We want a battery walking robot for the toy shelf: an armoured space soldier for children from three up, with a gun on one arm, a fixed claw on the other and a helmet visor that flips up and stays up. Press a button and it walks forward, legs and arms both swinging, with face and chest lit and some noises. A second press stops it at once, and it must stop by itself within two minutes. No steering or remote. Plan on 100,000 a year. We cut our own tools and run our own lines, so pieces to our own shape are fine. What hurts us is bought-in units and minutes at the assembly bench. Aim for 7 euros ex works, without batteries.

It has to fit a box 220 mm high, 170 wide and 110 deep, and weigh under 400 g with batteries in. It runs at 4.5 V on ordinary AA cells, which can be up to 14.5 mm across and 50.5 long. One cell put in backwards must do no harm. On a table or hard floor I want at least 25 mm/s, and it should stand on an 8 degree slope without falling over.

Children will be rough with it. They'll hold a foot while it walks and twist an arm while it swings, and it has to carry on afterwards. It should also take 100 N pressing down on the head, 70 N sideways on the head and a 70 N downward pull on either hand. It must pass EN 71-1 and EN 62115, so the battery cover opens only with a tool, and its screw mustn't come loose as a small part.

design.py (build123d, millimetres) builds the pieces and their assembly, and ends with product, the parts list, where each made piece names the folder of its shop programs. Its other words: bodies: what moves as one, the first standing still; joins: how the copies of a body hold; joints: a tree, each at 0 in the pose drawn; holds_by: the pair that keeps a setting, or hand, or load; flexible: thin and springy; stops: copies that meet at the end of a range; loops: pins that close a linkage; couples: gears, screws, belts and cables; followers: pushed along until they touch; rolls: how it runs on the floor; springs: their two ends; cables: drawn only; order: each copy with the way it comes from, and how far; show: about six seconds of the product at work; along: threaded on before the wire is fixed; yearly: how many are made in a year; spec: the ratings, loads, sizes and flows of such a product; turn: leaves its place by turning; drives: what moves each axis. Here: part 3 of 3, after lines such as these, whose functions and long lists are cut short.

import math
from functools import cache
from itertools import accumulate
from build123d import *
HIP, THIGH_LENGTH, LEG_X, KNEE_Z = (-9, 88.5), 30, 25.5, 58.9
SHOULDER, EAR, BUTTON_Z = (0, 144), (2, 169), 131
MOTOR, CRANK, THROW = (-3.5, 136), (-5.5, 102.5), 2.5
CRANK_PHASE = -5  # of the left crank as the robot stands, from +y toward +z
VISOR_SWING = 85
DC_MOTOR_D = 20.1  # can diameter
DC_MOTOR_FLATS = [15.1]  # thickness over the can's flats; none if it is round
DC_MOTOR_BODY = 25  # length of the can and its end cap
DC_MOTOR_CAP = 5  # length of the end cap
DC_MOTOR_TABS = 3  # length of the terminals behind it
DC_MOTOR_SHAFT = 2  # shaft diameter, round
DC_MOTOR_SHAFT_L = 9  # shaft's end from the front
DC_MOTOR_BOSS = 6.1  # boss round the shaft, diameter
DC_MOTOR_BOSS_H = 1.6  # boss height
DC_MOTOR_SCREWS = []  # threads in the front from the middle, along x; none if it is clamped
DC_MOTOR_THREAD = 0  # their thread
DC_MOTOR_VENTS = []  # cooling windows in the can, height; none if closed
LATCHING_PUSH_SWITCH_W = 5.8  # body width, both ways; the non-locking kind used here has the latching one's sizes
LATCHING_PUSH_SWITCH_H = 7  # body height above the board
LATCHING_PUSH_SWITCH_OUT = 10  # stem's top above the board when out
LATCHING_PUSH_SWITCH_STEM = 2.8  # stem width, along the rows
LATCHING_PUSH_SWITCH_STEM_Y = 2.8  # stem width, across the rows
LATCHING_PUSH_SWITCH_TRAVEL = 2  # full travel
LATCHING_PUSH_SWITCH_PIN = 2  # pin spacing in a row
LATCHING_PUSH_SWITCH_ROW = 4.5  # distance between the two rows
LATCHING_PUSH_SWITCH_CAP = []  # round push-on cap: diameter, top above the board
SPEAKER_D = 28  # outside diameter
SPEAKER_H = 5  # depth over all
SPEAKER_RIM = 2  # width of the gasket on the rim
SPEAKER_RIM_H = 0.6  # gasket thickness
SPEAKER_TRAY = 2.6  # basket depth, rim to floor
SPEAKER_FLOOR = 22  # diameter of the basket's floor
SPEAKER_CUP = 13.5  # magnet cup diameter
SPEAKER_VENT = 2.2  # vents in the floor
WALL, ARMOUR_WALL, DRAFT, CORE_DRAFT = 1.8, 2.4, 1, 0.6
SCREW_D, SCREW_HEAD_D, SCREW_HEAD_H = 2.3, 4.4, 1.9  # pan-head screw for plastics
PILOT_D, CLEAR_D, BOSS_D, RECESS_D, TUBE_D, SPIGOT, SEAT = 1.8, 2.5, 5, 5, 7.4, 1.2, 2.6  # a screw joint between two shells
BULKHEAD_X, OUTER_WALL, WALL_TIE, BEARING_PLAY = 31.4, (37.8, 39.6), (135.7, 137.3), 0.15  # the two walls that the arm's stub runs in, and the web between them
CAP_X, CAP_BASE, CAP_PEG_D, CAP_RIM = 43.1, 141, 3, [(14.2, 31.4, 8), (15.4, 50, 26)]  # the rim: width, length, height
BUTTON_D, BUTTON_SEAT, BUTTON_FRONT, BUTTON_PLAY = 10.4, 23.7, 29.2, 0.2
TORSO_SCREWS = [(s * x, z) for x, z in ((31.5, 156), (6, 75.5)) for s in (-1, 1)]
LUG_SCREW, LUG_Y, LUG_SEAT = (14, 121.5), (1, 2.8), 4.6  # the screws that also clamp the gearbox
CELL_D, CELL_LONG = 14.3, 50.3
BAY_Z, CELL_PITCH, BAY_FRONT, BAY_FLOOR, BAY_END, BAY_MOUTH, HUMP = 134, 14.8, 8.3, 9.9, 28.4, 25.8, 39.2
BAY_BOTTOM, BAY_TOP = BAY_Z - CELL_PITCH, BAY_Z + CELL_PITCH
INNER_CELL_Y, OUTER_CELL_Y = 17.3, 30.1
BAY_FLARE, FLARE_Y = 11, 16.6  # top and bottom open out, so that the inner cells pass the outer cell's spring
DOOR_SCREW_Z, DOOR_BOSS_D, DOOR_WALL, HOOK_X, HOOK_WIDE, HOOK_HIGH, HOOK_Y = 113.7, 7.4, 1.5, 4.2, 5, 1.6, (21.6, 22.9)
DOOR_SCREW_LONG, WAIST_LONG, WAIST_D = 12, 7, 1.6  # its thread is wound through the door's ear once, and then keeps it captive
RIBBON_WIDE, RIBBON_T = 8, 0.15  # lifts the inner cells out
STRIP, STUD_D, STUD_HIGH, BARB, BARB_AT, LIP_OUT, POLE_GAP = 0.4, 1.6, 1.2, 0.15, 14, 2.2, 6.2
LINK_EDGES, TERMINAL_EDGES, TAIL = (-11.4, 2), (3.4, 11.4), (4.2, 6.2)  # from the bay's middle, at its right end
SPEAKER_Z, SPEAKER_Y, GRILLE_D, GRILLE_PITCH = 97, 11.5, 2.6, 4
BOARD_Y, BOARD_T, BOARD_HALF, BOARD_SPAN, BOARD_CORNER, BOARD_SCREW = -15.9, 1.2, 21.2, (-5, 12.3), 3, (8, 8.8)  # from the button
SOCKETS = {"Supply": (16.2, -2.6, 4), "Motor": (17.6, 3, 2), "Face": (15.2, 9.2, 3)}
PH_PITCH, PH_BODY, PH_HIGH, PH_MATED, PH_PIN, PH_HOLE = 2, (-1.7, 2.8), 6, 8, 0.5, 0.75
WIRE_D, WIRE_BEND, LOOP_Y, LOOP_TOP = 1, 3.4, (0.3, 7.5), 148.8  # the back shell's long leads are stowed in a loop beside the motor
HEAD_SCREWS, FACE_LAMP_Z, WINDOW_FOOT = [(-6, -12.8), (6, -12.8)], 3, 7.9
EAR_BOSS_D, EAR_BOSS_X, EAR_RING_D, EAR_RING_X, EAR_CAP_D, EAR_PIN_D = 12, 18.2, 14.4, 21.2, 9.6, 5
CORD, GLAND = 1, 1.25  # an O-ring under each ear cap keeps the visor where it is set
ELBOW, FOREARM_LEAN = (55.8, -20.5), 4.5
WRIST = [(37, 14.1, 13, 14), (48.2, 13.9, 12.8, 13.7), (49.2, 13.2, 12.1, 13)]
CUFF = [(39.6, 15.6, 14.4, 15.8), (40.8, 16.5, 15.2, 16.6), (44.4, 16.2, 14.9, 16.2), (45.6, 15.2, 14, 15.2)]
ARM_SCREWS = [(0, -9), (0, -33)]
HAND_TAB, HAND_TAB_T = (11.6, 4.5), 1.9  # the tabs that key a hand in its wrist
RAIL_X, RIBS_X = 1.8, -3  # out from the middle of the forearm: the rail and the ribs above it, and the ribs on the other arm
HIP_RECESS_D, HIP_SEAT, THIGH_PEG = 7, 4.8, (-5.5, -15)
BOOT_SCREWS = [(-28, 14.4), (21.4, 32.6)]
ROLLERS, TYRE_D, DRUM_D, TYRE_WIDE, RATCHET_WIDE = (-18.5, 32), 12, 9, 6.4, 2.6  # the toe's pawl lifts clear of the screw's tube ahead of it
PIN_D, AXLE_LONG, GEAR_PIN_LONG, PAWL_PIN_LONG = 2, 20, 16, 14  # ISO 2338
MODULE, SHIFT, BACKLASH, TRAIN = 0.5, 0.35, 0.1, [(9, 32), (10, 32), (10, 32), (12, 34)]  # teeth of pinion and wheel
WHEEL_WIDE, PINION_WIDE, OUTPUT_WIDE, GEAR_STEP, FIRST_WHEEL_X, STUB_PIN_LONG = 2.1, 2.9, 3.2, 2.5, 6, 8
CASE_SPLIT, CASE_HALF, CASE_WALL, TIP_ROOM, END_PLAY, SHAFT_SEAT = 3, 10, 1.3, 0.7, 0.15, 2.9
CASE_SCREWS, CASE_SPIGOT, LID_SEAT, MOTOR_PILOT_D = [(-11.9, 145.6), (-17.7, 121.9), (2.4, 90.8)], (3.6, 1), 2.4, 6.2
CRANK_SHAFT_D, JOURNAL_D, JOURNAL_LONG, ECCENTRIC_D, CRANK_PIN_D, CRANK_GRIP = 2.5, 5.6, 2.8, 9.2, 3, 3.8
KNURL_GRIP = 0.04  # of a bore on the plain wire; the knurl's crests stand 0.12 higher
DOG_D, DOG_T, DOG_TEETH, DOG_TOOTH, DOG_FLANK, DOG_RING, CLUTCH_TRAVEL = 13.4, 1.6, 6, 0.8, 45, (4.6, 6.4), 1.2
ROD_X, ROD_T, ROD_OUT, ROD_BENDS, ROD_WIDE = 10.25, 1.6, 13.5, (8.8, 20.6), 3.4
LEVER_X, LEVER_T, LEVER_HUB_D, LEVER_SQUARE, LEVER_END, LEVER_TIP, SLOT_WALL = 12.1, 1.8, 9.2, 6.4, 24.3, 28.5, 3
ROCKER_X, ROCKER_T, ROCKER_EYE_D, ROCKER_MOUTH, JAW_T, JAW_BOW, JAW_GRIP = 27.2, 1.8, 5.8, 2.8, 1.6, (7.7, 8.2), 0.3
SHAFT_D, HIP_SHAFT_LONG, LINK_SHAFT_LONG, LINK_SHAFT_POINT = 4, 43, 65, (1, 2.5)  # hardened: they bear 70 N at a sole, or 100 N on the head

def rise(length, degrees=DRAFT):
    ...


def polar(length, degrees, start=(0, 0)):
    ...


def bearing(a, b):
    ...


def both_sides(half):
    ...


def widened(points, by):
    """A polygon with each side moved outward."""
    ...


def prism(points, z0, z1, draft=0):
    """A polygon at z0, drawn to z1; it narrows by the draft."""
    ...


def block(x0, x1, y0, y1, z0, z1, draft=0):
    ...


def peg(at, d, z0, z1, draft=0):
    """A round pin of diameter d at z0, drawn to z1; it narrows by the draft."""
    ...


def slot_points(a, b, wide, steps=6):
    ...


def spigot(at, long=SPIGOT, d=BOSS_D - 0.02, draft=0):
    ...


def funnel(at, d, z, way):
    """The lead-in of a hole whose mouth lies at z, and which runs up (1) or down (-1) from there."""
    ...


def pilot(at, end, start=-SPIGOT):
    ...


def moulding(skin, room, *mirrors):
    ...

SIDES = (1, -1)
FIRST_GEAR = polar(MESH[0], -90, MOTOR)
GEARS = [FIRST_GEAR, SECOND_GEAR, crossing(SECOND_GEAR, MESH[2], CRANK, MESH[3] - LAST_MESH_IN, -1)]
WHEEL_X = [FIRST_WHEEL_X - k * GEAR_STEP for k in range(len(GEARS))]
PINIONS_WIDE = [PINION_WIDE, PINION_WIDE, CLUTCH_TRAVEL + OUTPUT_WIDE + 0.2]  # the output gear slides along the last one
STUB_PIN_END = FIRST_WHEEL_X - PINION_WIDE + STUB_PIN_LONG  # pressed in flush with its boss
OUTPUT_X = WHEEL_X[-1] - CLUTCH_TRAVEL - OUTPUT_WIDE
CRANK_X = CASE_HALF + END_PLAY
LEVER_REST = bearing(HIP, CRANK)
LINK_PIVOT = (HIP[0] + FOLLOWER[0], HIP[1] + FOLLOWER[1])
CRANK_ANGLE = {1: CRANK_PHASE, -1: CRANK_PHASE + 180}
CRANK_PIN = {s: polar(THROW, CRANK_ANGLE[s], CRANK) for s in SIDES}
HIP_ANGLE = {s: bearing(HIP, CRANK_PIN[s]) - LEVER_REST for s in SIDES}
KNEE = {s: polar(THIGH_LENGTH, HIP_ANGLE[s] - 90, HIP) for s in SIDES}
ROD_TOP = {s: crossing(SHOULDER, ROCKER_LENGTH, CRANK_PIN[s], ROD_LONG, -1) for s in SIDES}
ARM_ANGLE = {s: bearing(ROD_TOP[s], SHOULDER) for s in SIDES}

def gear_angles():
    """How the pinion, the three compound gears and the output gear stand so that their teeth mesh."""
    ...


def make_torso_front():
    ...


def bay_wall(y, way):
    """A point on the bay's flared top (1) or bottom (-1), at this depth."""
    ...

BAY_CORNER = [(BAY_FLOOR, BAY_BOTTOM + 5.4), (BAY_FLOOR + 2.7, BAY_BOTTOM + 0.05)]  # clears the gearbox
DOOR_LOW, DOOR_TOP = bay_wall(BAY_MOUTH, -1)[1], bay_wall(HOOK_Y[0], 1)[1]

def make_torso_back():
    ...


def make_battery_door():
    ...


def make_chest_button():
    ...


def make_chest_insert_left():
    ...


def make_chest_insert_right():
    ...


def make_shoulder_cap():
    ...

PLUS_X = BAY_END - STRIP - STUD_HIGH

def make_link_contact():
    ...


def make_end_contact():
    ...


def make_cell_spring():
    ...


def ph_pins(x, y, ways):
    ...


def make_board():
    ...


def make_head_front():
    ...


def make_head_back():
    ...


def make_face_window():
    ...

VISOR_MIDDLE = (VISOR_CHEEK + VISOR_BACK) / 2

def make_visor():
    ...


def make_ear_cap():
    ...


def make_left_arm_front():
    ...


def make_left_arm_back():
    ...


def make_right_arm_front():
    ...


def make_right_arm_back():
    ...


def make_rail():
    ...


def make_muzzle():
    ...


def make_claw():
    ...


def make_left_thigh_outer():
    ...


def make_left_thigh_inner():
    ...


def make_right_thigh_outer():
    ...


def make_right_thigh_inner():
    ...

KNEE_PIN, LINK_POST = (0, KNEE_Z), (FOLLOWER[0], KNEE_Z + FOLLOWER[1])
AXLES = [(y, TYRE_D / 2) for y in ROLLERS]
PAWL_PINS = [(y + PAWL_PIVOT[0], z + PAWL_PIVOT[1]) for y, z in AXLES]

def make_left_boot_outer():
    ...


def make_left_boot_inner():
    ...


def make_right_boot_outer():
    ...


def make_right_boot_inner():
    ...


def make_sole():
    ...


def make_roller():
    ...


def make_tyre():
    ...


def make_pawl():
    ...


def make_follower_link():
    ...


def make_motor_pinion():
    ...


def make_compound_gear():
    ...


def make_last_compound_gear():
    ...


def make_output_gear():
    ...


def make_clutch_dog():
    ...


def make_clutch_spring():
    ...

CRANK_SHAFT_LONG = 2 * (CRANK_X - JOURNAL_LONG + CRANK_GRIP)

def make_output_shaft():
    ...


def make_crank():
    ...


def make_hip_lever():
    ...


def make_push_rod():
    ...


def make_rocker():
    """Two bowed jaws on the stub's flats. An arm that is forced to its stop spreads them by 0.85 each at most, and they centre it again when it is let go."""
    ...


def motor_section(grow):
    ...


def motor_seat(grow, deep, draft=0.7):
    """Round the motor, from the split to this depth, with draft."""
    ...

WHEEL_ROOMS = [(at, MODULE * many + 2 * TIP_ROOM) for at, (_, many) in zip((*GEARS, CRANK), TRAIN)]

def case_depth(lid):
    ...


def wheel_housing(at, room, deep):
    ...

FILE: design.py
@cache
def case_skin(lid):
    """z runs away from the split, on either half."""
    deep, (top, front, low) = case_depth(lid), CASE_SCREWS
    (x, z), (a, b) = LUG_SCREW, LUG_Y
    way = -CASE_SPLIT if lid else CASE_SPLIT
    with BuildPart() as flange:
        with BuildSketch():
            add(motor_section(CASE_WALL + 0.4))
            with Locations(*CASE_SCREWS):
                Circle(BOSS_D / 2 + 0.3)
            for corners in ([MOTOR, (top[0] - 1, top[1] - 2), (top[0] + 1.6, top[1] + 1.6)], [FIRST_GEAR, front, GEARS[2]], [HIP, LINK_PIVOT, low, (CRANK[0] + 8, CRANK[1] - 4), (CRANK[0] - 5, CRANK[1])]):
                Polygon(*corners, align=None)
        extrude(amount=1.5)
    with BuildPart() as lug:
        add(block(a - 0.08, b + 0.08, z - 3.2, z + 2.8, deep - 4, x + 3 + way, 0.5))
        add(Solid.extrude(Face(Wire.make_polygon([(a - 1, z + s * half, h + way) for s, half, h in ((-1, 0.6, x - 1.3), (1, 0.6, x - 1.3), (1, 1.25, x - 0.6), (1, 1.35, x + 4), (-1, 1.35, x + 4), (-1, 1.25, x - 0.6))])), (b - a + 2, 0, 0)), mode=Mode.SUBTRACT)
    with BuildPart() as skin:
        add([wheel_housing(at, d, deep) for at, d in WHEEL_ROOMS])
        add([flange.part, lug.part, *[peg(at, SHAFT_D + 3.4, 0, deep, DRAFT) for at in (HIP, LINK_PIVOT)]])
        add([prism(slot_points(HIP, end, wide, 1), 0, deep - 0.5, 0.5) for end, wide in ((LINK_PIVOT, 2), (polar(5.2, LEVER_REST, HIP), 4.4))])
        if lid:
            add([peg(MOTOR, MOTOR_PILOT_D + 3.6, 0, deep, CORE_DRAFT), peg(MOTOR, 4.7, deep - 1, DC_MOTOR_SHAFT_L + 1.4, DRAFT)])  # the second keeps the leads off the motor's shaft
            add([peg(FIRST_GEAR, 4.6, deep - 1, STUB_PIN_END - CASE_SPLIT, DRAFT), *[peg(at, BOSS_D + 0.5, 1, LID_SEAT, DRAFT) for at in CASE_SCREWS]])
        else:
            tube_end = DC_MOTOR_BODY + 1.35
            with BuildPart() as housing:
                add(motor_seat(CASE_WALL - 0.1, tube_end))
                chamfer(housing.edges().group_by(Axis.Z)[-1], 0.8)
            add([housing.part, *[peg(at, BOSS_D, 0, 7.5, DRAFT) for at in CASE_SCREWS], prism(slot_points(front, GEARS[2], 3.6, 1), 0, 7.2, DRAFT)])
            add([spigot(at, CASE_SPIGOT[1], CASE_SPIGOT[0]) for at in CASE_SCREWS])
    return skin.part


@cache
def case_room(lid):
    floor, through = case_depth(lid) - CASE_WALL, case_depth(lid) + 3
    with BuildPart() as room:
        add([peg(at, d, 0, floor, DRAFT) for at, d in WHEEL_ROOMS])
        if lid:
            add([peg(MOTOR, MOTOR_PILOT_D, 0, floor - 0.2, CORE_DRAFT), peg(MOTOR, MOTOR_PILOT_D + 0.6, 0, 0.3, 45)])  # centres the motor by its front boss
            add([peg(MOTOR, DC_MOTOR_SHAFT + 0.9, 0, DC_MOTOR_SHAFT_L + 0.4, CORE_DRAFT), *[peg(at, CASE_SPIGOT[0] + 0.08, 0, CASE_SPIGOT[1] + 0.1) for at in CASE_SCREWS]])
        else:
            add([motor_seat(0.05, DC_MOTOR_BODY + 0.12), motor_seat(0.3, 0.4, 45)])
            add([peg(MOTOR, MOTOR_PILOT_D, 20, 28), *[block(MOTOR[0] - 1.6, MOTOR[0] + 1.6, MOTOR[1] + s * 5.6, MOTOR[1] + s * 7.8, 20, 28) for s in SIDES]])  # for its rear bearing and tags
        for at, x, wide in zip(GEARS, WHEEL_X, PINIONS_WIDE):
            if lid or at != FIRST_GEAR:
                face = x + WHEEL_WIDE + END_PLAY - CASE_SPLIT if lid else CASE_SPLIT - x + wide + END_PLAY
                add(peg(at, 4.05, face, floor + 1, -CORE_DRAFT), mode=Mode.SUBTRACT)
                add(peg(at, PIN_D - KNURL_GRIP / 2, 0, through) if at == FIRST_GEAR else peg(at, PIN_D + 0.03, case_depth(lid) - CASE_HALF + GEAR_PIN_LONG / 2 + 0.2, 0, -CORE_DRAFT))
                if not lid:
                    add(funnel(at, PIN_D, face, 1))
        add(peg(CRANK, JOURNAL_D + 2.8, case_depth(lid) - JOURNAL_LONG + 0.3, floor + 1, -CORE_DRAFT), mode=Mode.SUBTRACT)  # the crank's bearing, greased
        add(peg(CRANK, JOURNAL_D + 0.14, 0, through))
        for at in (HIP, LINK_PIVOT):
            add(peg(at, SHAFT_D + 0.08, case_depth(lid) - SHAFT_SEAT if lid else case_depth(lid) + 1, 0, -CORE_DRAFT))
            if lid:  # a short straight seat for the shaft's knurl
                add(peg(at, SHAFT_D - KNURL_GRIP, 0, through))
        add([peg(at, CLEAR_D, 0, LID_SEAT + 0.5) if lid else pilot(at, 8, -CASE_SPIGOT[1]) for at in CASE_SCREWS])
    return room.part


def make_gearbox_lid():
    return moulding(case_skin(True), case_room(True))


def make_gearbox_case():
    return moulding(case_skin(False), case_room(False), Plane.XY)


def rod_of(d, long, lead, point=None):
    """A round rod whose ends are chamfered by lead, over the length point if that is given."""
    r, point = d / 2, point or lead
    with BuildPart() as rod:
        with BuildSketch(Plane.XZ):
            Polygon((0, 0), (r - lead, 0), (r, point), (r, long - point), (r - lead, long), (0, long), align=None)
        revolve(axis=Axis.Z)
    return rod.part


def make_stub_pin():
    return rod_of(PIN_D, STUB_PIN_LONG, 0.2)


def make_hip_shaft():
    return rod_of(SHAFT_D, HIP_SHAFT_LONG, 0.3)


def make_link_shaft():
    return rod_of(SHAFT_D, LINK_SHAFT_LONG, *LINK_SHAFT_POINT)  # its points find the links' eyes before the hip's square enters


# ---- Bought parts


def make_pin(long):
    return rod_of(PIN_D, long, 0.2)


def pan_screw(*shank):
    with BuildPart() as screw:
        with BuildSketch(Plane.XZ):
            Polygon(*shank, (SCREW_HEAD_D / 2, 0), (SCREW_HEAD_D / 2, 1.1), (1.45, SCREW_HEAD_H), (0, SCREW_HEAD_H), align=None)
        revolve(axis=Axis.Z)
        with Locations((0, 0, SCREW_HEAD_H)):  # cross recess
            Box(2.3, 0.55, 2, mode=Mode.SUBTRACT)
            Box(0.55, 2.3, 2, mode=Mode.SUBTRACT)
    return screw.part


def make_screw(long):
    return pan_screw((0, -long), (0.25, -long), (SCREW_D / 2, 0.8 * SCREW_D - long), (SCREW_D / 2, 0))


def make_captive_screw():
    return pan_screw((0, -DOOR_SCREW_LONG), (WAIST_D / 2, -DOOR_SCREW_LONG), (SCREW_D / 2, 0.6 - DOOR_SCREW_LONG), (SCREW_D / 2, -WAIST_LONG), (WAIST_D / 2, -WAIST_LONG), (WAIST_D / 2, 0))


def make_cell():
    with BuildPart() as cell:
        Cylinder(CELL_D / 2, CELL_LONG - 1.2, align=(Align.CENTER, Align.CENTER, Align.MIN))
        chamfer(cell.edges().filter_by(GeomType.CIRCLE), 0.45)
        Cylinder(2.55, CELL_LONG, align=(Align.CENTER, Align.CENTER, Align.MIN))
    return cell.part


def dc_motor_helper(width, top, length):
    with BuildSketch(Plane.XY.offset(top)) as outline:
        Circle(width / 2)
        for flats in DC_MOTOR_FLATS:
            Rectangle(width + 1, flats + width - DC_MOTOR_D, mode=Mode.INTERSECT)
    return extrude(outline.sketch, -length)


def make_dc_motor_motor():
    top = Align.CENTER, Align.CENTER, Align.MAX
    with BuildPart() as motor:
        add(dc_motor_helper(DC_MOTOR_D, 0, DC_MOTOR_BODY - DC_MOTOR_CAP))
        fillet(motor.faces().sort_by(Axis.Z)[-1].edges(), 0.9)  # the can is drawn from sheet
        add(dc_motor_helper(DC_MOTOR_D, DC_MOTOR_CAP - DC_MOTOR_BODY, DC_MOTOR_CAP))  # plastic end cap, flush with the can
        Cylinder(DC_MOTOR_BOSS / 2, DC_MOTOR_BOSS_H, align=(Align.CENTER, Align.CENTER, Align.MIN))
        Cylinder(DC_MOTOR_SHAFT / 2 + 0.02, 2 * DC_MOTOR_BOSS_H + 2, mode=Mode.SUBTRACT)
        with Locations((0, 0, -DC_MOTOR_BODY)):
            Cylinder(DC_MOTOR_BOSS / 2, DC_MOTOR_TABS / 2, align=top)  # rear bearing
        with Locations((-DC_MOTOR_D * 0.33, 0, -DC_MOTOR_BODY), (DC_MOTOR_D * 0.33, 0, -DC_MOTOR_BODY)):
            Box(0.4, DC_MOTOR_D * 0.1, DC_MOTOR_TABS, align=top)  # terminals
        for x in DC_MOTOR_SCREWS:
            with Locations((x, 0, 0)):
                Cylinder(DC_MOTOR_THREAD / 2, 6, mode=Mode.SUBTRACT)
        for high in DC_MOTOR_VENTS:
            with Locations((0, DC_MOTOR_D / 2, -high), (0, -DC_MOTOR_D / 2, -high)):
                Box(DC_MOTOR_D * 0.35, 4, high, mode=Mode.SUBTRACT)
    return motor.part


def make_dc_motor_shaft():
    with BuildPart() as shaft:
        with Locations((0, 0, -DC_MOTOR_BOSS_H - 0.9)):
            Cylinder(DC_MOTOR_SHAFT / 2, DC_MOTOR_SHAFT_L + DC_MOTOR_BOSS_H + 0.9, align=(Align.CENTER, Align.CENTER, Align.MIN))
        chamfer(shaft.edges().group_by(Axis.Z)[-1], 0.2)
    return shaft.part


def make_latching_push_switch_body():
    with BuildPart() as body:
        with Locations((0, 0, LATCHING_PUSH_SWITCH_H / 2)):
            Box(LATCHING_PUSH_SWITCH_W, LATCHING_PUSH_SWITCH_W, LATCHING_PUSH_SWITCH_H)
        chamfer(body.faces().sort_by(Axis.Z)[-1].edges(), 0.3)
        with Locations(*[(0, s * LATCHING_PUSH_SWITCH_W / 2, LATCHING_PUSH_SWITCH_H * 0.4) for s in (-1, 1)]):
            Box(LATCHING_PUSH_SWITCH_W * 0.4, 0.4, 1.4, mode=Mode.SUBTRACT)  # windows where the housing snaps on its base
        with Locations((0, 0, LATCHING_PUSH_SWITCH_H)):
            Box(LATCHING_PUSH_SWITCH_STEM + 0.2, LATCHING_PUSH_SWITCH_STEM_Y + 0.2, 3, mode=Mode.SUBTRACT)
        with Locations((0, 0, LATCHING_PUSH_SWITCH_H - 0.7)):  # room for the stem's foot, which the lip above holds in
            Box(LATCHING_PUSH_SWITCH_STEM + 1.2, LATCHING_PUSH_SWITCH_STEM_Y + 1.2, LATCHING_PUSH_SWITCH_TRAVEL + 1.2, align=(Align.CENTER, Align.CENTER, Align.MAX), mode=Mode.SUBTRACT)
        with GridLocations(LATCHING_PUSH_SWITCH_PIN, LATCHING_PUSH_SWITCH_ROW, 3, 2):
            with Locations((0, 0, -1.25)):
                Box(0.6, 0.3, 4.5)
    return body.part

def make_latching_push_switch_stem():
    with BuildPart() as stem:
        with Locations((0, 0, LATCHING_PUSH_SWITCH_H - 1.75)):
            Box(LATCHING_PUSH_SWITCH_STEM + 1, LATCHING_PUSH_SWITCH_STEM_Y + 1, 1, align=(Align.CENTER, Align.CENTER, Align.MIN))  # foot, held under the lip
            Box(LATCHING_PUSH_SWITCH_STEM, LATCHING_PUSH_SWITCH_STEM_Y, LATCHING_PUSH_SWITCH_OUT - LATCHING_PUSH_SWITCH_H + 1.75, align=(Align.CENTER, Align.CENTER, Align.MIN))
        chamfer(stem.faces().sort_by(Axis.Z)[-1].edges(), 0.3)
        for d, top in LATCHING_PUSH_SWITCH_CAP:
            with Locations((0, 0, LATCHING_PUSH_SWITCH_H + LATCHING_PUSH_SWITCH_TRAVEL + 0.2)):
                Cylinder(d / 2, top - LATCHING_PUSH_SWITCH_H - LATCHING_PUSH_SWITCH_TRAVEL - 0.2, align=(Align.CENTER, Align.CENTER, Align.MIN))
            fillet(stem.edges().sort_by(Axis.Z)[-1], 0.5)
    return stem.part


def make_speaker_basket():
    a, b, g = SPEAKER_D / 2 - SPEAKER_RIM - 0.8, SPEAKER_FLOOR / 2, -SPEAKER_RIM_H
    with BuildPart() as basket:
        with BuildSketch(Plane.XZ):  # 0.5 mm sheet, pressed to a tray with a flat rim
            with BuildLine():
                Polyline((0, -SPEAKER_TRAY), (b, -SPEAKER_TRAY), (a, g), (SPEAKER_D / 2, g), (SPEAKER_D / 2, g - 0.5), (a + 0.5, g - 0.5), (b + 0.4, -SPEAKER_TRAY - 0.5), (0, -SPEAKER_TRAY - 0.5), close=True)
            make_face()
        revolve(axis=Axis.Z)
        with PolarLocations((SPEAKER_CUP + SPEAKER_FLOOR) / 4, 6):
            Cylinder(SPEAKER_VENT / 2, 100, mode=Mode.SUBTRACT)
        with Locations((0, 0, -SPEAKER_H)):
            Cylinder(SPEAKER_CUP / 2, SPEAKER_H - SPEAKER_TRAY, align=(Align.CENTER, Align.CENTER, Align.MIN))  # the magnet in its cup
        fillet(basket.edges().group_by(Axis.Z)[0], 0.5)
    return basket.part


def make_speaker_cone():
    a, g, c = SPEAKER_D / 2 - SPEAKER_RIM, -SPEAKER_RIM_H, SPEAKER_CUP * 0.36
    roll, low = 0.07 * SPEAKER_D, -SPEAKER_TRAY + 0.6
    with BuildPart() as cone:
        with BuildSketch(Plane.XZ):  # rim, roll, cone and dome: one curve drawn twice, 0.25 mm apart
            with BuildLine():
                for up in (0, 0.25):
                    Line((a - 0.02, g + up), (a - 0.8, g + up))
                    ThreePointArc((a - 0.8, g + up), (a - 0.8 - roll / 2, g + up + 0.1 * roll), (a - 0.8 - roll, g + up))
                    Line((a - 0.8 - roll, g + up), (c, low + up))
                    ThreePointArc((c, low + up), (c / 2, low + up + 0.19 * c), (0, low + up + 0.25 * c))
                Line((a - 0.02, g), (a - 0.02, g + 0.25))
                Line((0, low + 0.25 * c), (0, low + 0.25 * c + 0.25))
            make_face()
        revolve(axis=Axis.Z)
    return cone.part


def make_speaker_gasket():
    with BuildPart() as gasket:
        Cylinder(SPEAKER_D / 2, SPEAKER_RIM_H, align=(Align.CENTER, Align.CENTER, Align.MAX))
        Cylinder(SPEAKER_D / 2 - SPEAKER_RIM, SPEAKER_RIM_H, align=(Align.CENTER, Align.CENTER, Align.MAX), mode=Mode.SUBTRACT)
    return gasket.part


def make_speaker_terminals():
    wide = (SPEAKER_FLOOR - SPEAKER_CUP) / 2 - 0.6
    with BuildPart() as terminals:
        with Locations((0, -(SPEAKER_FLOOR + SPEAKER_CUP) / 4, -SPEAKER_TRAY - 0.5)):
            Box(SPEAKER_CUP * 0.38, wide, 0.6, align=(Align.CENTER, Align.CENTER, Align.MAX))
        with Locations((-SPEAKER_CUP * 0.1, -(SPEAKER_FLOOR + SPEAKER_CUP) / 4, -SPEAKER_TRAY - 1.1), (SPEAKER_CUP * 0.1, -(SPEAKER_FLOOR + SPEAKER_CUP) / 4, -SPEAKER_TRAY - 1.1)):
            Cylinder(min(wide, SPEAKER_CUP * 0.2) * 0.4, 0.2, align=(Align.CENTER, Align.CENTER, Align.MAX))  # solder
    return terminals.part


def ph_block(ways, inset, z0, z1):
    half = (ways - 1) * PH_PITCH / 2 + 1.95 - inset
    return block(-half, half, PH_BODY[0] + inset, PH_BODY[1] - inset, z0, z1)


def ph_posts(ways, wide, z0, z1):
    return [block(x - wide / 2, x + wide / 2, -wide / 2, wide / 2, z0, z1) for x, _ in ph_pins(0, 0, ways)]


def make_socket(ways):
    with BuildPart() as socket:
        add(ph_block(ways, 0, 0, PH_HIGH))
        add([ph_block(ways, 0.5, 1.4, PH_HIGH), block(-0.6, 0.6, PH_BODY[0], 0, 2, PH_HIGH)], mode=Mode.SUBTRACT)  # with the slot for the plug's key
        add(ph_posts(ways, PH_PIN, -3.4, 5))
    return socket.part


def make_plug(ways):
    with BuildPart() as plug:
        add([ph_block(ways, 0.55, 1.4, PH_MATED), ph_block(ways, 0.05, PH_HIGH + 0.1, PH_MATED), block(-0.5, 0.5, PH_BODY[0] + 0.05, -1, 2.4, PH_MATED)])
        add(ph_posts(ways, PH_PIN - 0.04, 1.4, 5.2), mode=Mode.SUBTRACT)  # its contacts grip the pins
    return plug.part


def make_ribbon():
    """From its cemented end on the bay's floor, under both inner cells, to a tail under the door."""
    lying = [(BAY_FLOOR, BAY_TOP - 1.5), *BAY_CORNER, bay_wall(FLARE_Y, -1), bay_wall(BAY_MOUTH - 1.8, -1), (OUTER_CELL_Y + 2.4, BAY_Z - 8.2)]
    with BuildPart() as ribbon:
        with BuildSketch(Plane.YZ):
            Polygon(*lying, *widened([*lying, (OUTER_CELL_Y, BAY_TOP)], -RIBBON_T)[-2::-1], align=None)
        extrude(amount=RIBBON_WIDE / 2, both=True)
    return ribbon.part


def make_friction_ring():
    with BuildPart() as o_ring:
        Torus((EAR_PIN_D + CORD) / 2, CORD / 2)
    return o_ring.part


def make_led():
    with BuildPart() as led:
        add([peg((0, 0), 5.8, 0, 1), peg((0, 0), 5, 0, 8.6), block(-1.5, 1.5, -0.25, 0.25, 0, -4)])
        fillet(led.edges().sort_by(Axis.Z)[-1], 2.4)
    return led.part


# ---- Where the pieces stand
FRONT, SIDE = Plane.XZ.location, Plane.YZ.location
BACK = Plane((0, 0, 0), x_dir=(-1, 0, 0), z_dir=(0, 1, 0)).location
HEAD, BOARD = Pos(0, *EAR), Pos(0, BOARD_Y, BUTTON_Z) * FRONT
BAY_ENDS = [Pos(0, 0, BAY_Z) * Rot(0, turn, 0) * Pos(-BAY_END, 0, 0) * SIDE for turn in (0, 180)]
CELLS = [(INNER_CELL_Y, BAY_Z + CELL_PITCH / 2, -1), (OUTER_CELL_Y, BAY_Z, 1), (INNER_CELL_Y, BAY_Z - CELL_PITCH / 2, -1)]  # and where the plus pole points
SOCKET_AT = {name: (x, BUTTON_Z + z) for name, (x, z, _) in SOCKETS.items()}
ARM = {s: Pos(0, *SHOULDER) * Rot(ARM_ANGLE[s], 0, 0) * FRONT for s in SIDES}
WRIST_PLACE = {s: ARM[s] * Pos(s * ELBOW[0], ELBOW[1]) * Rot(0, 0, s * FOREARM_LEAN) for s in SIDES}
THIGH_PLACE = {s: Pos(s * LEG_X, *HIP) * Rot(HIP_ANGLE[s], 0, 0) * SIDE for s in SIDES}
BOOT = {s: Pos(s * LEG_X, KNEE[s][0], KNEE[s][1] - KNEE_Z) for s in SIDES}
SPEAKER = Pos(0, SPEAKER_Y, SPEAKER_Z) * BACK * Rot(0, 0, -90)
ROLLER_X = (TYRE_WIDE - RATCHET_WIDE) / 2


def across(x, at, angle=0, way=1):
    """The place of a piece whose z runs across the robot, turned by an angle in the side view."""
    return Plane((x, *at), x_dir=(0, *polar(1, angle)), z_dir=(way, 0, 0)).location


def behind(at, y):
    return Pos(at[0], y, at[1]) * BACK


if __name__ == "__main__":
    screw = {long: make_screw(long) for long in (6, 8, 10)}
    axle, gear_pin, pawl_pin = map(make_pin, (AXLE_LONG, GEAR_PIN_LONG, PAWL_PIN_LONG))
    compound_gear, roller, tyre, pawl, cell = make_compound_gear(), make_roller(), make_tyre(), make_pawl(), make_cell()
    cell_spring = make_cell_spring()
    shoulder_cap, ear_cap, sole, link_contact, end_contact = make_shoulder_cap(), make_ear_cap(), make_sole(), make_link_contact(), make_end_contact()
    crank, push_rod, hip_lever, rocker, follower_link = make_crank(), make_push_rod(), make_hip_lever(), make_rocker(), make_follower_link()
    turned = gear_angles()
    assembly = Compound(children=[
        FRONT * make_torso_front(),  # Torso front-1
        BACK * make_torso_back(),  # Torso back-1
        BACK * make_battery_door(),  # Battery door-1
        Pos(0, -BUTTON_SEAT, BUTTON_Z) * FRONT * make_chest_button(),  # Chest button-1
        FRONT * make_chest_insert_left(),  # Left chest insert-1
        FRONT * make_chest_insert_right(),  # Right chest insert-1
        *[Pos(0, 0, CAP_BASE) * Rot(0, 0, turn) * shoulder_cap for turn in (0, 180)],  # Shoulder cap
        *[end * link_contact for end in BAY_ENDS],  # Link contact
        *[end * end_contact for end in BAY_ENDS],  # End contact
        *[across(way * (STRIP - BAY_END), (y, z), 0, way) * cell_spring for y, z, way in CELLS],  # Cell spring
        *[across(way * (PLUS_X - CELL_LONG), (y, z), 0, way) * cell for y, z, way in CELLS],  # Cell
        make_ribbon(),  # Ribbon-1
        BOARD * make_board(),  # Board-1
        BOARD * Pos(0, 0, BOARD_T) * make_latching_push_switch_body(),  # Switch-1
        BOARD * Pos(0, 0, BOARD_T) * make_latching_push_switch_stem(),  # Switch stem-1
        behind(SOCKET_AT["Supply"], BOARD_Y) * make_socket(SOCKETS["Supply"][2]),  # Supply socket-1
        behind(SOCKET_AT["Supply"], BOARD_Y) * make_plug(SOCKETS["Supply"][2]),  # Supply plug-1
        behind(SOCKET_AT["Motor"], BOARD_Y) * make_socket(SOCKETS["Motor"][2]),  # Motor socket-1
        behind(SOCKET_AT["Motor"], BOARD_Y) * make_plug(SOCKETS["Motor"][2]),  # Motor plug-1
        behind(SOCKET_AT["Face"], BOARD_Y) * make_socket(SOCKETS["Face"][2]),  # Face socket-1
        behind(SOCKET_AT["Face"], BOARD_Y) * make_plug(SOCKETS["Face"][2]),  # Face plug-1
        SPEAKER * make_speaker_basket(),  # Speaker basket-1
        SPEAKER * make_speaker_cone(),  # Speaker cone-1
        SPEAKER * make_speaker_gasket(),  # Speaker gasket-1
        SPEAKER * make_speaker_terminals(),  # Speaker terminals-1
        HEAD * FRONT * make_head_front(),  # Head front-1
        HEAD * BACK * make_head_back(),  # Head back-1
        HEAD * FRONT * make_face_window(),  # Face window-1
        HEAD * Pos(0, 1, FACE_LAMP_Z) * FRONT * make_led(),  # Face LED-1
        HEAD * Rot(90 - VISOR_MIDDLE, 0, 0) * Rot(0, 0, 180) * make_visor(),  # Visor-1
        *[across(s * (EAR_RING_X + 0.05), EAR, 0, s) * ear_cap for s in SIDES],  # Ear cap
        *[across(s * (EAR_RING_X - GLAND / 2), EAR) * make_friction_ring() for s in SIDES],  # Friction ring
        ARM[1] * make_left_arm_front(),  # Left arm front-1
        ARM[1] * make_left_arm_back(),  # Left arm back-1
        WRIST_PLACE[1] * Pos(0, -CUFF[-1][0]) * make_claw(),  # Claw-1
        ARM[-1] * make_right_arm_front(),  # Right arm front-1
        ARM[-1] * make_right_arm_back(),  # Right arm back-1
        WRIST_PLACE[-1] * Pos(-RAIL_X, 0) * make_rail(),  # Rail-1
        WRIST_PLACE[-1] * Pos(0, WALL + HAND_TAB_T - WRIST[-1][0]) * Rot(90, 0, 0) * make_muzzle(),  # Muzzle-1
        THIGH_PLACE[1] * make_left_thigh_outer(),  # Left thigh outer-1
        THIGH_PLACE[1] * make_left_thigh_inner(),  # Left thigh inner-1
        THIGH_PLACE[-1] * make_right_thigh_outer(),  # Right thigh outer-1
        THIGH_PLACE[-1] * make_right_thigh_inner(),  # Right thigh inner-1
        BOOT[1] * SIDE * make_left_boot_outer(),  # Left boot outer-1
        BOOT[1] * SIDE * make_left_boot_inner(),  # Left boot inner-1
        BOOT[-1] * SIDE * make_right_boot_outer(),  # Right boot outer-1
        BOOT[-1] * SIDE * make_right_boot_inner(),  # Right boot inner-1
        *[BOOT[s] * sole for s in SIDES],  # Sole
        *[BOOT[s] * across(ROLLER_X, at) * roller for s in SIDES for at in AXLES],  # Roller
        *[BOOT[s] * across(ROLLER_X - 0.1, at) * tyre for s in SIDES for at in AXLES],  # Tyre
        *[BOOT[s] * across(0, at) * pawl for s in SIDES for at in PAWL_PINS],  # Pawl
        *[BOOT[s] * across(-AXLE_LONG / 2, at) * axle for s in SIDES for at in AXLES],  # Axle
        *[BOOT[s] * across(-PAWL_PIN_LONG / 2, at) * pawl_pin for s in SIDES for at in PAWL_PINS],  # Pawl pin
        *[across(s * LEG_X, LINK_PIVOT, HIP_ANGLE[s] - 90) * follower_link for s in SIDES],  # Follower link
        Pos(CASE_SPLIT, 0, 0) * SIDE * make_gearbox_case(),  # Gearbox case-1
        Pos(CASE_SPLIT, 0, 0) * SIDE * make_gearbox_lid(),  # Gearbox lid-1
        across(CASE_SPLIT, MOTOR, 90) * make_dc_motor_motor(),  # Motor-1
        across(CASE_SPLIT, MOTOR, 90) * make_dc_motor_shaft(),  # Motor shaft-1
        across(FIRST_WHEEL_X - 0.7, MOTOR, turned[0]) * make_motor_pinion(),  # Motor pinion-1
        *[across(x, at, angle) * compound_gear for x, at, angle in zip(WHEEL_X, GEARS, turned[1:3])],  # Compound gear
        across(WHEEL_X[2], GEARS[2], turned[3]) * make_last_compound_gear(),  # Last compound gear-1
        across(FIRST_WHEEL_X - PINION_WIDE, FIRST_GEAR) * make_stub_pin(),  # Stub pin-1
        *[across(-GEAR_PIN_LONG / 2, at) * gear_pin for at in GEARS[1:]],  # Gear pin
        across(OUTPUT_X, CRANK, CRANK_PHASE) * make_output_gear(),  # Output gear-1
        across(OUTPUT_X, CRANK, CRANK_PHASE) * make_clutch_dog(),  # Clutch dog-1
        across(OUTPUT_X + OUTPUT_WIDE, CRANK) * make_clutch_spring(),  # Clutch spring-1
        across(-CRANK_SHAFT_LONG / 2, CRANK) * make_output_shaft(),  # Output shaft-1
        *[across(s * CRANK_X, CRANK, CRANK_ANGLE[s], s) * crank for s in SIDES],  # Crank
        *[across(s * ROD_X, CRANK_PIN[s], bearing(CRANK_PIN[s], ROD_TOP[s]), s) * push_rod for s in SIDES],  # Push rod
        *[across(s * LEVER_X, HIP, LEVER_REST + HIP_ANGLE[s], s) * hip_lever for s in SIDES],  # Hip lever
        *[across(s * ROCKER_X, SHOULDER, ARM_ANGLE[s] + 180, s) * rocker for s in SIDES],  # Rocker
        across(-HIP_SHAFT_LONG / 2, HIP) * make_hip_shaft(),  # Hip shaft-1
        across(-LINK_SHAFT_LONG / 2, LINK_PIVOT) * make_link_shaft(),  # Link shaft-1
        *[behind(at, SEAT) * screw[8] for at in TORSO_SCREWS],  # Torso screw
        *[behind(at, LUG_SEAT) * screw[10] for at in both_sides([LUG_SCREW])],  # Lug screw
        behind((0, DOOR_SCREW_Z), BAY_MOUTH + DOOR_WALL) * make_captive_screw(),  # Door screw-1
        *[behind((x, BUTTON_Z + z), BOARD_Y) * screw[6] for x, z in both_sides([BOARD_SCREW])],  # Board screw
        *[HEAD * behind(at, SEAT) * screw[8] for at in HEAD_SCREWS],  # Head screw
        *[WRIST_PLACE[s] * Pos(*at, -SEAT) * Rot(180, 0, 0) * screw[8] for s in SIDES for at in ARM_SCREWS],  # Arm screw
        *[across(s * (LEG_X + HIP_SEAT), HIP, 0, s) * screw[8] for s in SIDES],  # Hip screw
        *[BOOT[s] * across(-s * SEAT, at, 0, -s) * screw[8] for s in SIDES for at in (KNEE_PIN, *BOOT_SCREWS)],  # Boot screw
        *[across(CASE_SPLIT + LID_SEAT, at) * screw[8] for at in CASE_SCREWS],  # Gearbox screw
    ])


# ---- The product
X, Y, Z = [1, 0, 0], [0, 1, 0], [0, 0, 1]
AHEAD, DOWN = [0, -1, 0], [0, 0, -1]
NAME = {1: "left", -1: "right"}
WHITE, BLUE, BLACK, NATURAL = "#f3eef3 plastic", "#0a8fd0 plastic", "black plastic", "#efeadb plastic"
FEET = [(s, k, f"{NAME[s]} {end}") for s in SIDES for k, end in enumerate(("toe", "heel"))]
SPINDLES = ["motor rotor", "first gear", "second gear", "third gear", "crank"]
SPEAKER_PARTS = [("basket", "zinc steel", "zinc steel", 5.2), ("cone", "paper or polyester film", "black", 0.16), ("gasket", "grey board", "grey", 0.08), ("terminals", "epoxy board with solder pads", "green", 0.03)]
TOOTHED = ["Motor pinion-1", "Compound gear-1", "Compound gear-2", "Last compound gear-1", "Output gear-1"]
SOCKET_COPIES, PLUG_COPIES = ([f"{name} {kind}-1" for name in SOCKETS] for kind in ("socket", "plug"))
SPRUNG = {"Link contact-2": "Cell spring-1", "Link contact-1": "Cell spring-2", "End contact-2": "Cell spring-3"}


def made(material, finish, *names):
    return {name: {"folder": name.lower().replace(" ", "_"), "material": material, "finish": finish} for name in names}


def own(side, name, each=1):
    """The copies of a piece that belong to one side."""
    return [f"{name}-{k + 1 + each * (side < 0)}" for k in range(each)]


def one(side, name, k=0, each=1):
    return own(side, name, each)[k]


def half(side, name):
    return f"{NAME[side].title()} {name}-1"


def on_boot(side, at):
    return [side * LEG_X, KNEE[side][0] + at[0], KNEE[side][1] - KNEE_Z + at[1]]


def hinge(name, on, moves, at, **more):
    return {"name": name, "type": "hinge", "on": on, "moves": moves, "at": list(at), "axis": X, **more}


def put(copies, way=None, travel=40):
    return {"put": [copies] if isinstance(copies, str) else copies} | ({"from": way, "travel": travel} if way else {})


def group(name, *steps):
    return {"group": name, "steps": list(steps)}


def leg_steps(s):
    inward, name = [-s, 0, 0], NAME[s]
    wheels = [group(f"{name} wheel {k + 1}", put(one(s, "Roller", k, 2)), put(one(s, "Tyre", k, 2), [-1, 0, 0], 12), put(one(s, "Axle", k, 2), X, 20)) for k in range(2)]
    return [*wheels, group(f"{name} sole", put(one(s, "Sole")), *[put("@" + wheel["group"], Z, 15) for wheel in wheels]),
            group(f"{name} leg", put(half(s, "boot outer")), put(f"@{name} sole", inward), put(own(s, "Pawl pin", 2), inward), put(own(s, "Pawl", 2), inward), put(half(s, "thigh outer"), inward),
                  put(one(s, "Follower link"), inward), put(half(s, "thigh inner"), inward), put(half(s, "boot inner"), inward), put(own(s, "Boot screw", 3), inward))]


def arm_steps(s, hand, *trim):
    back = [0, *polar(1, ARM_ANGLE[s])]
    ahead = [-v for v in back]
    return group(f"{NAME[s]} arm", put(half(s, "arm front")), put(hand, back), put(half(s, "arm back"), back), put(own(s, "Arm screw", 2), back), *[put(copy, ahead, 10) for copy in trim], put(one(s, "Rocker"), ahead, 15))


def head_steps():
    """The visor comes on lowered and is swung up; the face then passes under its brow, and traps the ear caps."""
    ears = [put(one(s, name), [s, 0, 0], 12) for s in SIDES for name in ("Friction ring", "Ear cap")]
    return [group("face", put("Head front-1"), put("Face window-1", Y, 25)),
            group("head", put("Head back-1"), put("Face LED-1", AHEAD, 15), {"put": ["Visor-1"], "turn": {"at": [0, *EAR], "axis": X, "angle": VISOR_SWING}, "path": [[0, -40, 0]]}, *ears,
                  {"put": ["@face"], "path": [[0, -3, 0], [0, -40, -4]]}, put(["Head screw-1", "Head screw-2"], Y, 25))]


def lead(colour, plug, pin, corners):
    """A wire from its plug to its terminal. corners(x, z) gives what it is bent round, for the place where it leaves the plug."""
    x, z = ph_pins(*SOCKET_AT[plug], SOCKETS[plug][2])[pin]
    points = [Vector(x, BOARD_Y + PH_MATED, z), *map(Vector, corners(x, z))]
    through = [(points[0], Vector(Y))]
    for a, b, c in zip(points, points[1:], points[2:]):
        u, v = (b - a).normalized(), (c - b).normalized()
        reach = rise(WIRE_BEND, u.get_angle(v) / 2)
        through += [(b - u * reach, u), (b + (v - u).normalized() * (math.hypot(WIRE_BEND, reach) - WIRE_BEND), u + v), (b + v * reach, v)]
    return {"d": WIRE_D, "finish": f"{colour} plastic", "through": [["torso", list(p), list(way.normalized())] for p, way in (*through, (points[-1], v))]}


def looped(count, beside, *onward):
    """So many corners of the loop, whose second turn lies beside the first, and then these."""
    (front, back), top = LOOP_Y, LOOP_TOP
    return lambda x, z: [*[(x + beside * (k > 2), *[(back, z), (back, top), (front, top), (front, z)][k % 4]) for k in range(count)], *onward]


def to_motor(k, *onward):
    """Up from the plug, over the gearbox's lid, behind the motor's housing and round its far end."""
    return lambda x, z: [(x, -4.2, z), (x, -4.2, 142.6 + 1.1 * k), (8.6 - 1.1 * k, -4.2, 142.6 + 1.1 * k), (8.6 - 1.1 * k, 6.4, 142.6 + 1.1 * k), *onward]


def to_face(k):
    """Up from the plug, under the neck's flange, and between the head's screws."""
    led = 0.6 - 1.2 * k
    return lambda x, z: [(x, -2.4 + 1.2 * k, z), (x, -2.4 + 1.2 * k, 147.1), (3.2, 1.8 + 1.1 * k, 147.1), (led, 1.8 + 1.1 * k, 157), (led, 7.4, 163), (led, 7.4, EAR[1] + FACE_LAMP_Z - 0.2)]


product = {
    "name": "Space Warrior walking toy robot",
    "yearly": 100000,
    "pieces": {
        **made("ABS", WHITE, "Torso front", "Torso back", "Battery door", "Head front", "Head back", "Ear cap", "Sole"),
        **made("ABS", WHITE, *[f"{side} {name}" for side in ("Left", "Right") for name in ("arm front", "arm back", "thigh outer", "thigh inner", "boot outer", "boot inner")]),
        **made("ABS", BLUE, "Chest button", "Shoulder cap", "Visor", "Rail", "Muzzle", "Claw"),
        **made("PC", BLUE, "Left chest insert", "Right chest insert"),  # tinted, lit from behind
        **made("PC", "#1c1a1e plastic", "Face window"),  # smoked
        **made("ABS", BLACK, "Gearbox case", "Gearbox lid"),
        **made("acetal (POM)", NATURAL, "Motor pinion", "Compound gear", "Last compound gear", "Output gear", "Clutch dog", "Crank", "Push rod", "Hip lever", "Follower link", "Roller", "Pawl"),
        "Rocker": made("acetal (POM)", NATURAL, "Rocker")["Rocker"] | {"flexible": True},  # its jaws spring open if the arm is forced
        **made("rubber", "black rubber", "Tyre"),
        **made("cold-heading steel C10C", "steel", "Output shaft", "Stub pin"),
        **made("bolt steel 23MnB4", "steel", "Hip shaft", "Link shaft"),
        **made("spring steel", "steel", "Clutch spring"),
        **made("spring steel", "nickel", "Cell spring"),
        **made("steel DC01", "nickel", "Link contact", "End contact"),
        **made("FR4", "green", "Board"),
        **{name: {"bought": "TAPPING 2.3x8"} for name in ("Torso screw", "Head screw", "Arm screw", "Hip screw", "Boot screw", "Gearbox screw")},
        "Lug screw": {"bought": "TAPPING 2.3x10"},
        "Board screw": {"bought": "TAPPING 2.3x6"},
        "Door screw": {"bought": f"captive pan-head tapping screw {SCREW_D} x {DOOR_SCREW_LONG}, waisted", "material": "steel", "finish": "zinc steel", "grams": 0.4,
                       "threads": [{"male": True, "d": SCREW_D, "pitch": -0.9, "from": [0, 0, -WAIST_LONG], "to": [0, 0, -DOOR_SCREW_LONG]}]},
        "Ribbon": {"bought": f"woven polyester ribbon, {RIBBON_WIDE} wide", "material": "fabric", "finish": "black fabric", "grams": 0.05},
        **{f"{name} socket": {"bought": f"JST B{ways}B-PH-K socket, 2 A", "material": "pa66", "finish": NATURAL, "grams": 0.06 * ways} for name, (*_, ways) in SOCKETS.items()},
        **{f"{name} plug": {"bought": f"JST PHR-{ways} plug with crimp contacts, 2 A", "material": "pa66", "finish": NATURAL, "grams": 0.05 * ways} for name, (*_, ways) in SOCKETS.items()},
        **{name: {"bought": f"ISO2338 {PIN_D}x{long}"} for name, long in (("Axle", AXLE_LONG), ("Gear pin", GEAR_PIN_LONG), ("Pawl pin", PAWL_PIN_LONG))},
        "Friction ring": {"bought": "ORING 5x1"},
        "Cell": {"bought": "CELL AA", "grams": 23},
        "Face LED": {"bought": "LED 5"},
        **{name: {"bought": "small brushed DC motor 130, 3.7 V, 13000 rpm", "material": "steel", "finish": "zinc steel", "grams": grams} for name, grams in (("Motor", 16.6), ("Motor shaft", 0.27))},
        **{name: {"bought": "PCB push switch 5.8 x 5.8, non-locking", "material": material, "finish": finish, "grams": grams} for name, material, finish, grams in (("Switch", "pa66", BLACK, 0.4), ("Switch stem", "pom", "white plastic", 0.05))},
        **{f"Speaker {name}": {"bought": "small loudspeaker 28 x 5, 8 ohm, 0.5 W", "material": material, "finish": finish, "grams": grams} | ({"flexible": True} if name == "cone" else {}) for name, material, finish, grams in SPEAKER_PARTS},
    },
    "bodies": {
        "torso": ["Torso front-1"],
        "motor rotor": ["Motor shaft-1", TOOTHED[0]],
        **{name: [copy] for name, copy in zip(SPINDLES[1:4], TOOTHED[1:])},
        "crank": ["Output shaft-1", "Clutch dog-1", "Crank-1", "Crank-2", "Clutch spring-1"],
        "output gear": ["Output gear-1"],
        **{f"{NAME[s]} thigh": [half(s, "thigh outer"), half(s, "thigh inner"), one(s, "Hip lever"), one(s, "Hip screw")] for s in SIDES},
        **{f"{NAME[s]} boot": [half(s, "boot outer"), half(s, "boot inner"), one(s, "Sole"), *own(s, "Axle", 2), *own(s, "Pawl pin", 2), *own(s, "Boot screw", 3)] for s in SIDES},
        **{f"{NAME[s]} link": own(s, "Follower link") for s in SIDES},
        **{f"{name} roller": [one(s, "Roller", k, 2), one(s, "Tyre", k, 2)] for s, k, name in FEET},
        **{f"{name} pawl": [one(s, "Pawl", k, 2)] for s, k, name in FEET},
        **{f"{NAME[s]} rod": own(s, "Push rod") for s in SIDES},
        **{f"{NAME[s]} arm": [half(s, "arm front"), half(s, "arm back"), one(s, "Rocker"), *own(s, "Arm screw", 2), *trim] for s, trim in zip(SIDES, (["Claw-1"], ["Muzzle-1", "Rail-1"]))},
        "visor": ["Visor-1"],
        "button": ["Chest button-1", "Switch stem-1"],
    },
    "joins": [
        *[[f"{side} chest insert-1", "Torso front-1", "glue"] for side in ("Left", "Right")],
        *[[one(s, "Shoulder cap"), "Torso front-1", "glue"] for s in SIDES],
        ["Face window-1", "Head front-1", "glue"],
        ["Face LED-1", "Head back-1", "glue"],
        ["Speaker gasket-1", "Torso back-1", "glue"],
        ["Rail-1", "Right arm front-1", "glue"],
        ["Ribbon-1", "Torso back-1", "glue"],
        *[[copy, "Board-1", "solder"] for copy in ("Switch-1", *SOCKET_COPIES)],
        *[[plug, socket, "press"] for plug, socket in zip(PLUG_COPIES, SOCKET_COPIES)],
        *[[spring, plate, "solder"] for plate, spring in SPRUNG.items()],
        ["Chest button-1", "Switch stem-1", "press"],
        ["Motor pinion-1", "Motor shaft-1", "press"],
        *[[copy, "Output shaft-1", "press"] for copy in ("Clutch dog-1", "Crank-1", "Crank-2")],  # on knurls
        *[[copy, "Gearbox lid-1", "press"] for copy in ("Stub pin-1", "Hip shaft-1", "Link shaft-1")],  # on knurls
        *[[f"{name} contact-{k}", "Torso back-1", "press"] for name in ("Link", "End") for k in (1, 2)],  # between ribs, which their barbs bite into
        *[[one(s, "Tyre", k, 2), one(s, "Roller", k, 2), "press"] for s, k, _ in FEET],
        *[[one(s, "Axle", k, 2), one(s, "Sole"), "snap"] for s, k, _ in FEET],
        *[[one(s, "Rocker"), half(s, name), how] for s in SIDES for name, how in (("arm front", "clamp"), ("arm back", "snap"))],
    ],
    "joints": [
        *[hinge(name, "torso", name, (0, *at)) for name, at in zip(SPINDLES, (MOTOR, *GEARS, CRANK))],
        # The cranks swing hips, knees and links 10 degrees each way, and the shoulders 13. A forced arm spreads its rocker until
        # its lug meets the outer wall at 16 degrees. These joints are listed as following the cranks, without ranges
        *[hinge(f"{NAME[s]} hip", "torso", f"{NAME[s]} thigh", (s * LEG_X, *HIP)) for s in SIDES],
        *[hinge(f"{NAME[s]} knee", f"{NAME[s]} thigh", f"{NAME[s]} boot", on_boot(s, KNEE_PIN)) for s in SIDES],
        *[hinge(f"{NAME[s]} link", "torso", f"{NAME[s]} link", (s * LEG_X, *LINK_PIVOT)) for s in SIDES],
        *[hinge(f"{name} roller", f"{NAME[s]} boot", f"{name} roller", on_boot(s, AXLES[k])) for s, k, name in FEET],
        *[hinge(f"{name} pawl", f"{NAME[s]} boot", f"{name} pawl", on_boot(s, PAWL_PINS[k]), range=[-14, 2]) for s, k, name in FEET],
        *[hinge(f"{NAME[s]} eccentric", "crank", f"{NAME[s]} rod", (s * (ROD_X + ROD_T / 2), *CRANK_PIN[s])) for s in SIDES],
        *[hinge(f"{NAME[s]} shoulder", "torso", f"{NAME[s]} arm", (s * BULKHEAD_X, *SHOULDER)) for s in SIDES],
        # When a leg is held the output gear rides up the dog's teeth, and also turns on past them; only its slide is listed
        {"name": "clutch", "type": "slide", "on": "crank", "moves": "output gear", "at": [OUTPUT_X, *CRANK], "axis": X, "range": [0, CLUTCH_TRAVEL]},
        hinge("visor", "torso", "visor", (0, *EAR), range=[0, VISOR_SWING], holds_by=["Friction ring-1", "Visor-1"]),
        {"name": "button", "type": "slide", "on": "torso", "moves": "button", "at": [0, -BUTTON_SEAT, BUTTON_Z], "axis": Y, "range": [0, LATCHING_PUSH_SWITCH_TRAVEL], "holds_by": ["Switch stem-1", "Switch-1"]},
    ],
    "stops": [
        {"joint": "clutch", "at": 0, "between": ["Clutch dog-1", "Output gear-1"]},
        {"joint": "clutch", "at": CLUTCH_TRAVEL, "between": ["Output gear-1", "Last compound gear-1"]},
        {"joint": "visor", "at": 0, "between": ["Visor-1", "Head back-1"]},
        {"joint": "visor", "at": VISOR_SWING, "between": ["Visor-1", "Head front-1"]},
        {"joint": "button", "at": 0, "between": ["Switch stem-1", "Switch-1"]},
        {"joint": "button", "at": LATCHING_PUSH_SWITCH_TRAVEL, "between": ["Switch stem-1", "Switch-1"]},
    ],
    "loops": [
        *[{"between": [f"{NAME[s]} thigh", "crank"], "type": "slot", "along": [0, *polar(1, LEVER_REST + HIP_ANGLE[s])], "at": [s * (LEVER_X + LEVER_T / 2), *CRANK_PIN[s]], "axis": X} for s in SIDES],
        *[{"between": [f"{NAME[s]} link", f"{NAME[s]} boot"], "at": on_boot(s, LINK_POST), "axis": X} for s in SIDES],
        *[{"between": [f"{NAME[s]} rod", f"{NAME[s]} arm"], "at": [s * (ROCKER_X + ROCKER_T / 2), *ROD_TOP[s]], "axis": X} for s in SIDES],
    ],
    "couples": [{"follows": SPINDLES[k], "drive": SPINDLES[k + 1], "ratio": -many / few, "between": TOOTHED[k : k + 2]} for k, (few, many) in reversed(list(enumerate(TRAIN)))],
    "followers": [{"joint": f"{name} pawl", "between": [one(s, "Pawl", k, 2), one(s, "Roller", k, 2)], "toward": 1} for s, k, name in FEET],
    "springs": [{"copy": "Clutch spring-1", "from": ["crank", [CRANK_X - JOURNAL_LONG, *CRANK]], "to": ["output gear", [OUTPUT_X + OUTPUT_WIDE, *CRANK]]}],
    "rolls": {"along": AHEAD, "wheels": [[f"{name} roller", one(s, "Tyre", k, 2)] for s, k, name in FEET]},
    # 0.87 mN m at 10500 rpm through 103:1, two thirds of it left after the gears; the peak is where the clutch lets go
    "drives": [{"joint": "crank", "by": ["Motor-1", "Motor shaft-1"], "rated": 0.06, "peak": 0.11, "speed": 600}],

    # One rail: three AA cells, 4.5 V, of which 4.1 V at most reach the motor, through a 1.1 A resettable fuse. The chest button's switch doesn't lock.
    # The sound chip is always fed and reads each press: it turns on the MOSFET that feeds all the rest, and turns it off at the next press or after 60 s.
    # The motor's own MOSFET is in series with that one. With lights and sound the toy takes 0.57 A walking and 1.2 A when the clutch slips.
    # Motor, 0.45 A walking and 1.05 A slipping: by the 2-way plug, from a MOSFET that the sound chip holds on for 60 s a start, so that a jammed toy's motor gains 20 K at most.
    # Face LED, 12 mA: by the 3-way plug, through its resistor and the motor's MOSFET, up the neck.
    # Speaker, 0.17 A pulses: by the 4-way plug that also brings the supply, from the sound chip through a MOSFET and 18 ohms.
    # The back shell's four leads are over 100 long, so that it is plugged in while it is held 60 above the chest.
    # The far ends are soldered, and a dab of hot melt takes their strain; the dabs are not drawn
    "cables": [
        lead("red", "Supply", 0, looped(5, -1, (12.2, LOOP_Y[1], BAY_Z + sum(TAIL) / 2), (STRIP - BAY_END, LOOP_Y[1], BAY_Z + sum(TAIL) / 2))),
        lead("yellow", "Supply", 1, looped(7, 1, (16.2, -2, 127.6), (19.4, 3, 122.6), (18.4, 5, 117), (11.6, 6.2, 104), (8.9, 7.3, SPEAKER_Z + 1.4))),
        lead("green", "Supply", 2, looped(7, 1, (18.2, -2, 127.6), (20.8, 3, 122.4), (19.6, 3.6, 116.4), (12, 4.8, 103.6), (8.9, 7.3, SPEAKER_Z - 1.4))),
        lead("black", "Supply", 3, looped(7, 1, (20.6, -1.4, 130), (BAY_END - STRIP, 7.3, BAY_Z - sum(TAIL) / 2))),
        lead("brown", "Motor", 0, to_motor(0, (-8, 6.4, 129.4), (-24.6, 6.4, 129.4), (-24.4, -2.5, 129.4))),
        lead("orange", "Motor", 1, to_motor(1, (-10, 6.4, 133.6), (-24.6, 6.4, 133.6), (-24.6, -3.5, 133.6), (-24.4, -3.5, 142.4))),
        lead("white", "Face", 0, to_face(0)),
        lead("blue", "Face", 1, to_face(1)),
    ],
    "order": [
        group("crankshaft", put("Output shaft-1"), put("Clutch dog-1", [-1, 0, 0], 12)),
        group("motor", put(["Motor-1", "Motor shaft-1"]), put("Motor pinion-1", X, 10)),
        # The lid lies open side up on the left crank, and every gear is meshed in view before the case comes over it.
        group("works", put("Gearbox lid-1"), put("Crank-1", X, 10), put(["Stub pin-1", "Gear pin-1", "Gear pin-2"], [-1, 0, 0], 20),
              *[put(copy, [-1, 0, 0]) for copy in (TOOTHED[1], "@motor", *TOOTHED[2:4], "Clutch spring-1", TOOTHED[4], "@crankshaft", "Gearbox case-1")],
              put([f"Gearbox screw-{k}" for k in (1, 2, 3)], X, 20), put("Crank-2", [-1, 0, 0], 10),  # in a jig, half a turn from the other
              put(["Hip shaft-1", "Link shaft-1"], X, 70),
              *[put(one(s, name), [s, 0, 0]) for s in SIDES for name in ("Push rod", "Hip lever")]),
        *leg_steps(1), *leg_steps(-1),
        arm_steps(1, "Claw-1"), arm_steps(-1, "Muzzle-1", "Rail-1"),
        *head_steps(),
        group("board", put("Board-1"), put(["Switch-1", "Switch stem-1"], AHEAD, 10), put(SOCKET_COPIES, Y, 10), put("Chest button-1", AHEAD, 10)),
        *[group(plate.lower(), put(plate), put(spring, [way, 0, 0], 10)) for (plate, spring), (*_, way) in zip(SPRUNG.items(), CELLS)],
        group("back", put("Torso back-1"), put([f"Speaker {name}-1" for name, *_ in SPEAKER_PARTS], AHEAD, 20), put("End contact-1", Y), *[put("@" + plate.lower(), Y) for plate in reversed(SPRUNG)], put("Ribbon-1", Y)),
        # The chest lies face down. Its pelvis keeps the hip levers on as soon as the works are in.
        put("Torso front-1"), put(["Left chest insert-1", "Right chest insert-1"], AHEAD, 10), put("@board", Y), put(["Board screw-1", "Board screw-2"], Y, 25),
        put("@works", Y, 60), *[put(copy, [s, 0, 0]) for s in SIDES for copy in (f"@{NAME[s]} leg", one(s, "Hip screw"))],
        *[put(copy, Y, 60) for copy in ("@left arm", "@right arm", "@head")], put(PLUG_COPIES, Y, 25), put("@back", Y, 60),
        put([*[f"Torso screw-{k}" for k in (1, 2, 3, 4)], "Lug screw-1", "Lug screw-2"], Y), put(["Shoulder cap-1", "Shoulder cap-2"], Z, 15),
        put("Cell-3", [0, *polar(1, -BAY_FLARE)]), put("Cell-1", [0, *polar(1, BAY_FLARE)]), put("Cell-2", Y),
        {"put": ["Battery door-1"], "turn": {"at": [0, HOOK_Y[1], DOOR_TOP], "axis": X, "angle": 28}, "path": [[0, 0.7, -1.35], [0, 20, 0]]}, put("Door screw-1", Y, 15),
    ],
    "show": [
        {"move": {"button": LATCHING_PUSH_SWITCH_TRAVEL}, "seconds": 0.3},
        {"light": True, "move": {"button": 0}, "seconds": 0.3},
        {"move": {"crank": 1080, "roll": 56}, "seconds": 1.8, "steady": True},
        {"move": {"visor": VISOR_SWING}, "seconds": 1},
        {"move": {"crank": 2520, "roll": 130}, "seconds": 2.4, "steady": True},
    ],
    "spec": {"size": [149, None, 190], "grams": 339, "volts": 4.5,
             "loads": [{"joint": "crank", "newton_metres": 0.06}, {"on": "Head back-1", "newtons": 100, "way": DOWN}, {"on": "Head front-1", "newtons": 70, "way": X},
                       *[{"on": hand, "newtons": 70, "way": DOWN} for hand in ("Claw-1", "Muzzle-1")]]},
}
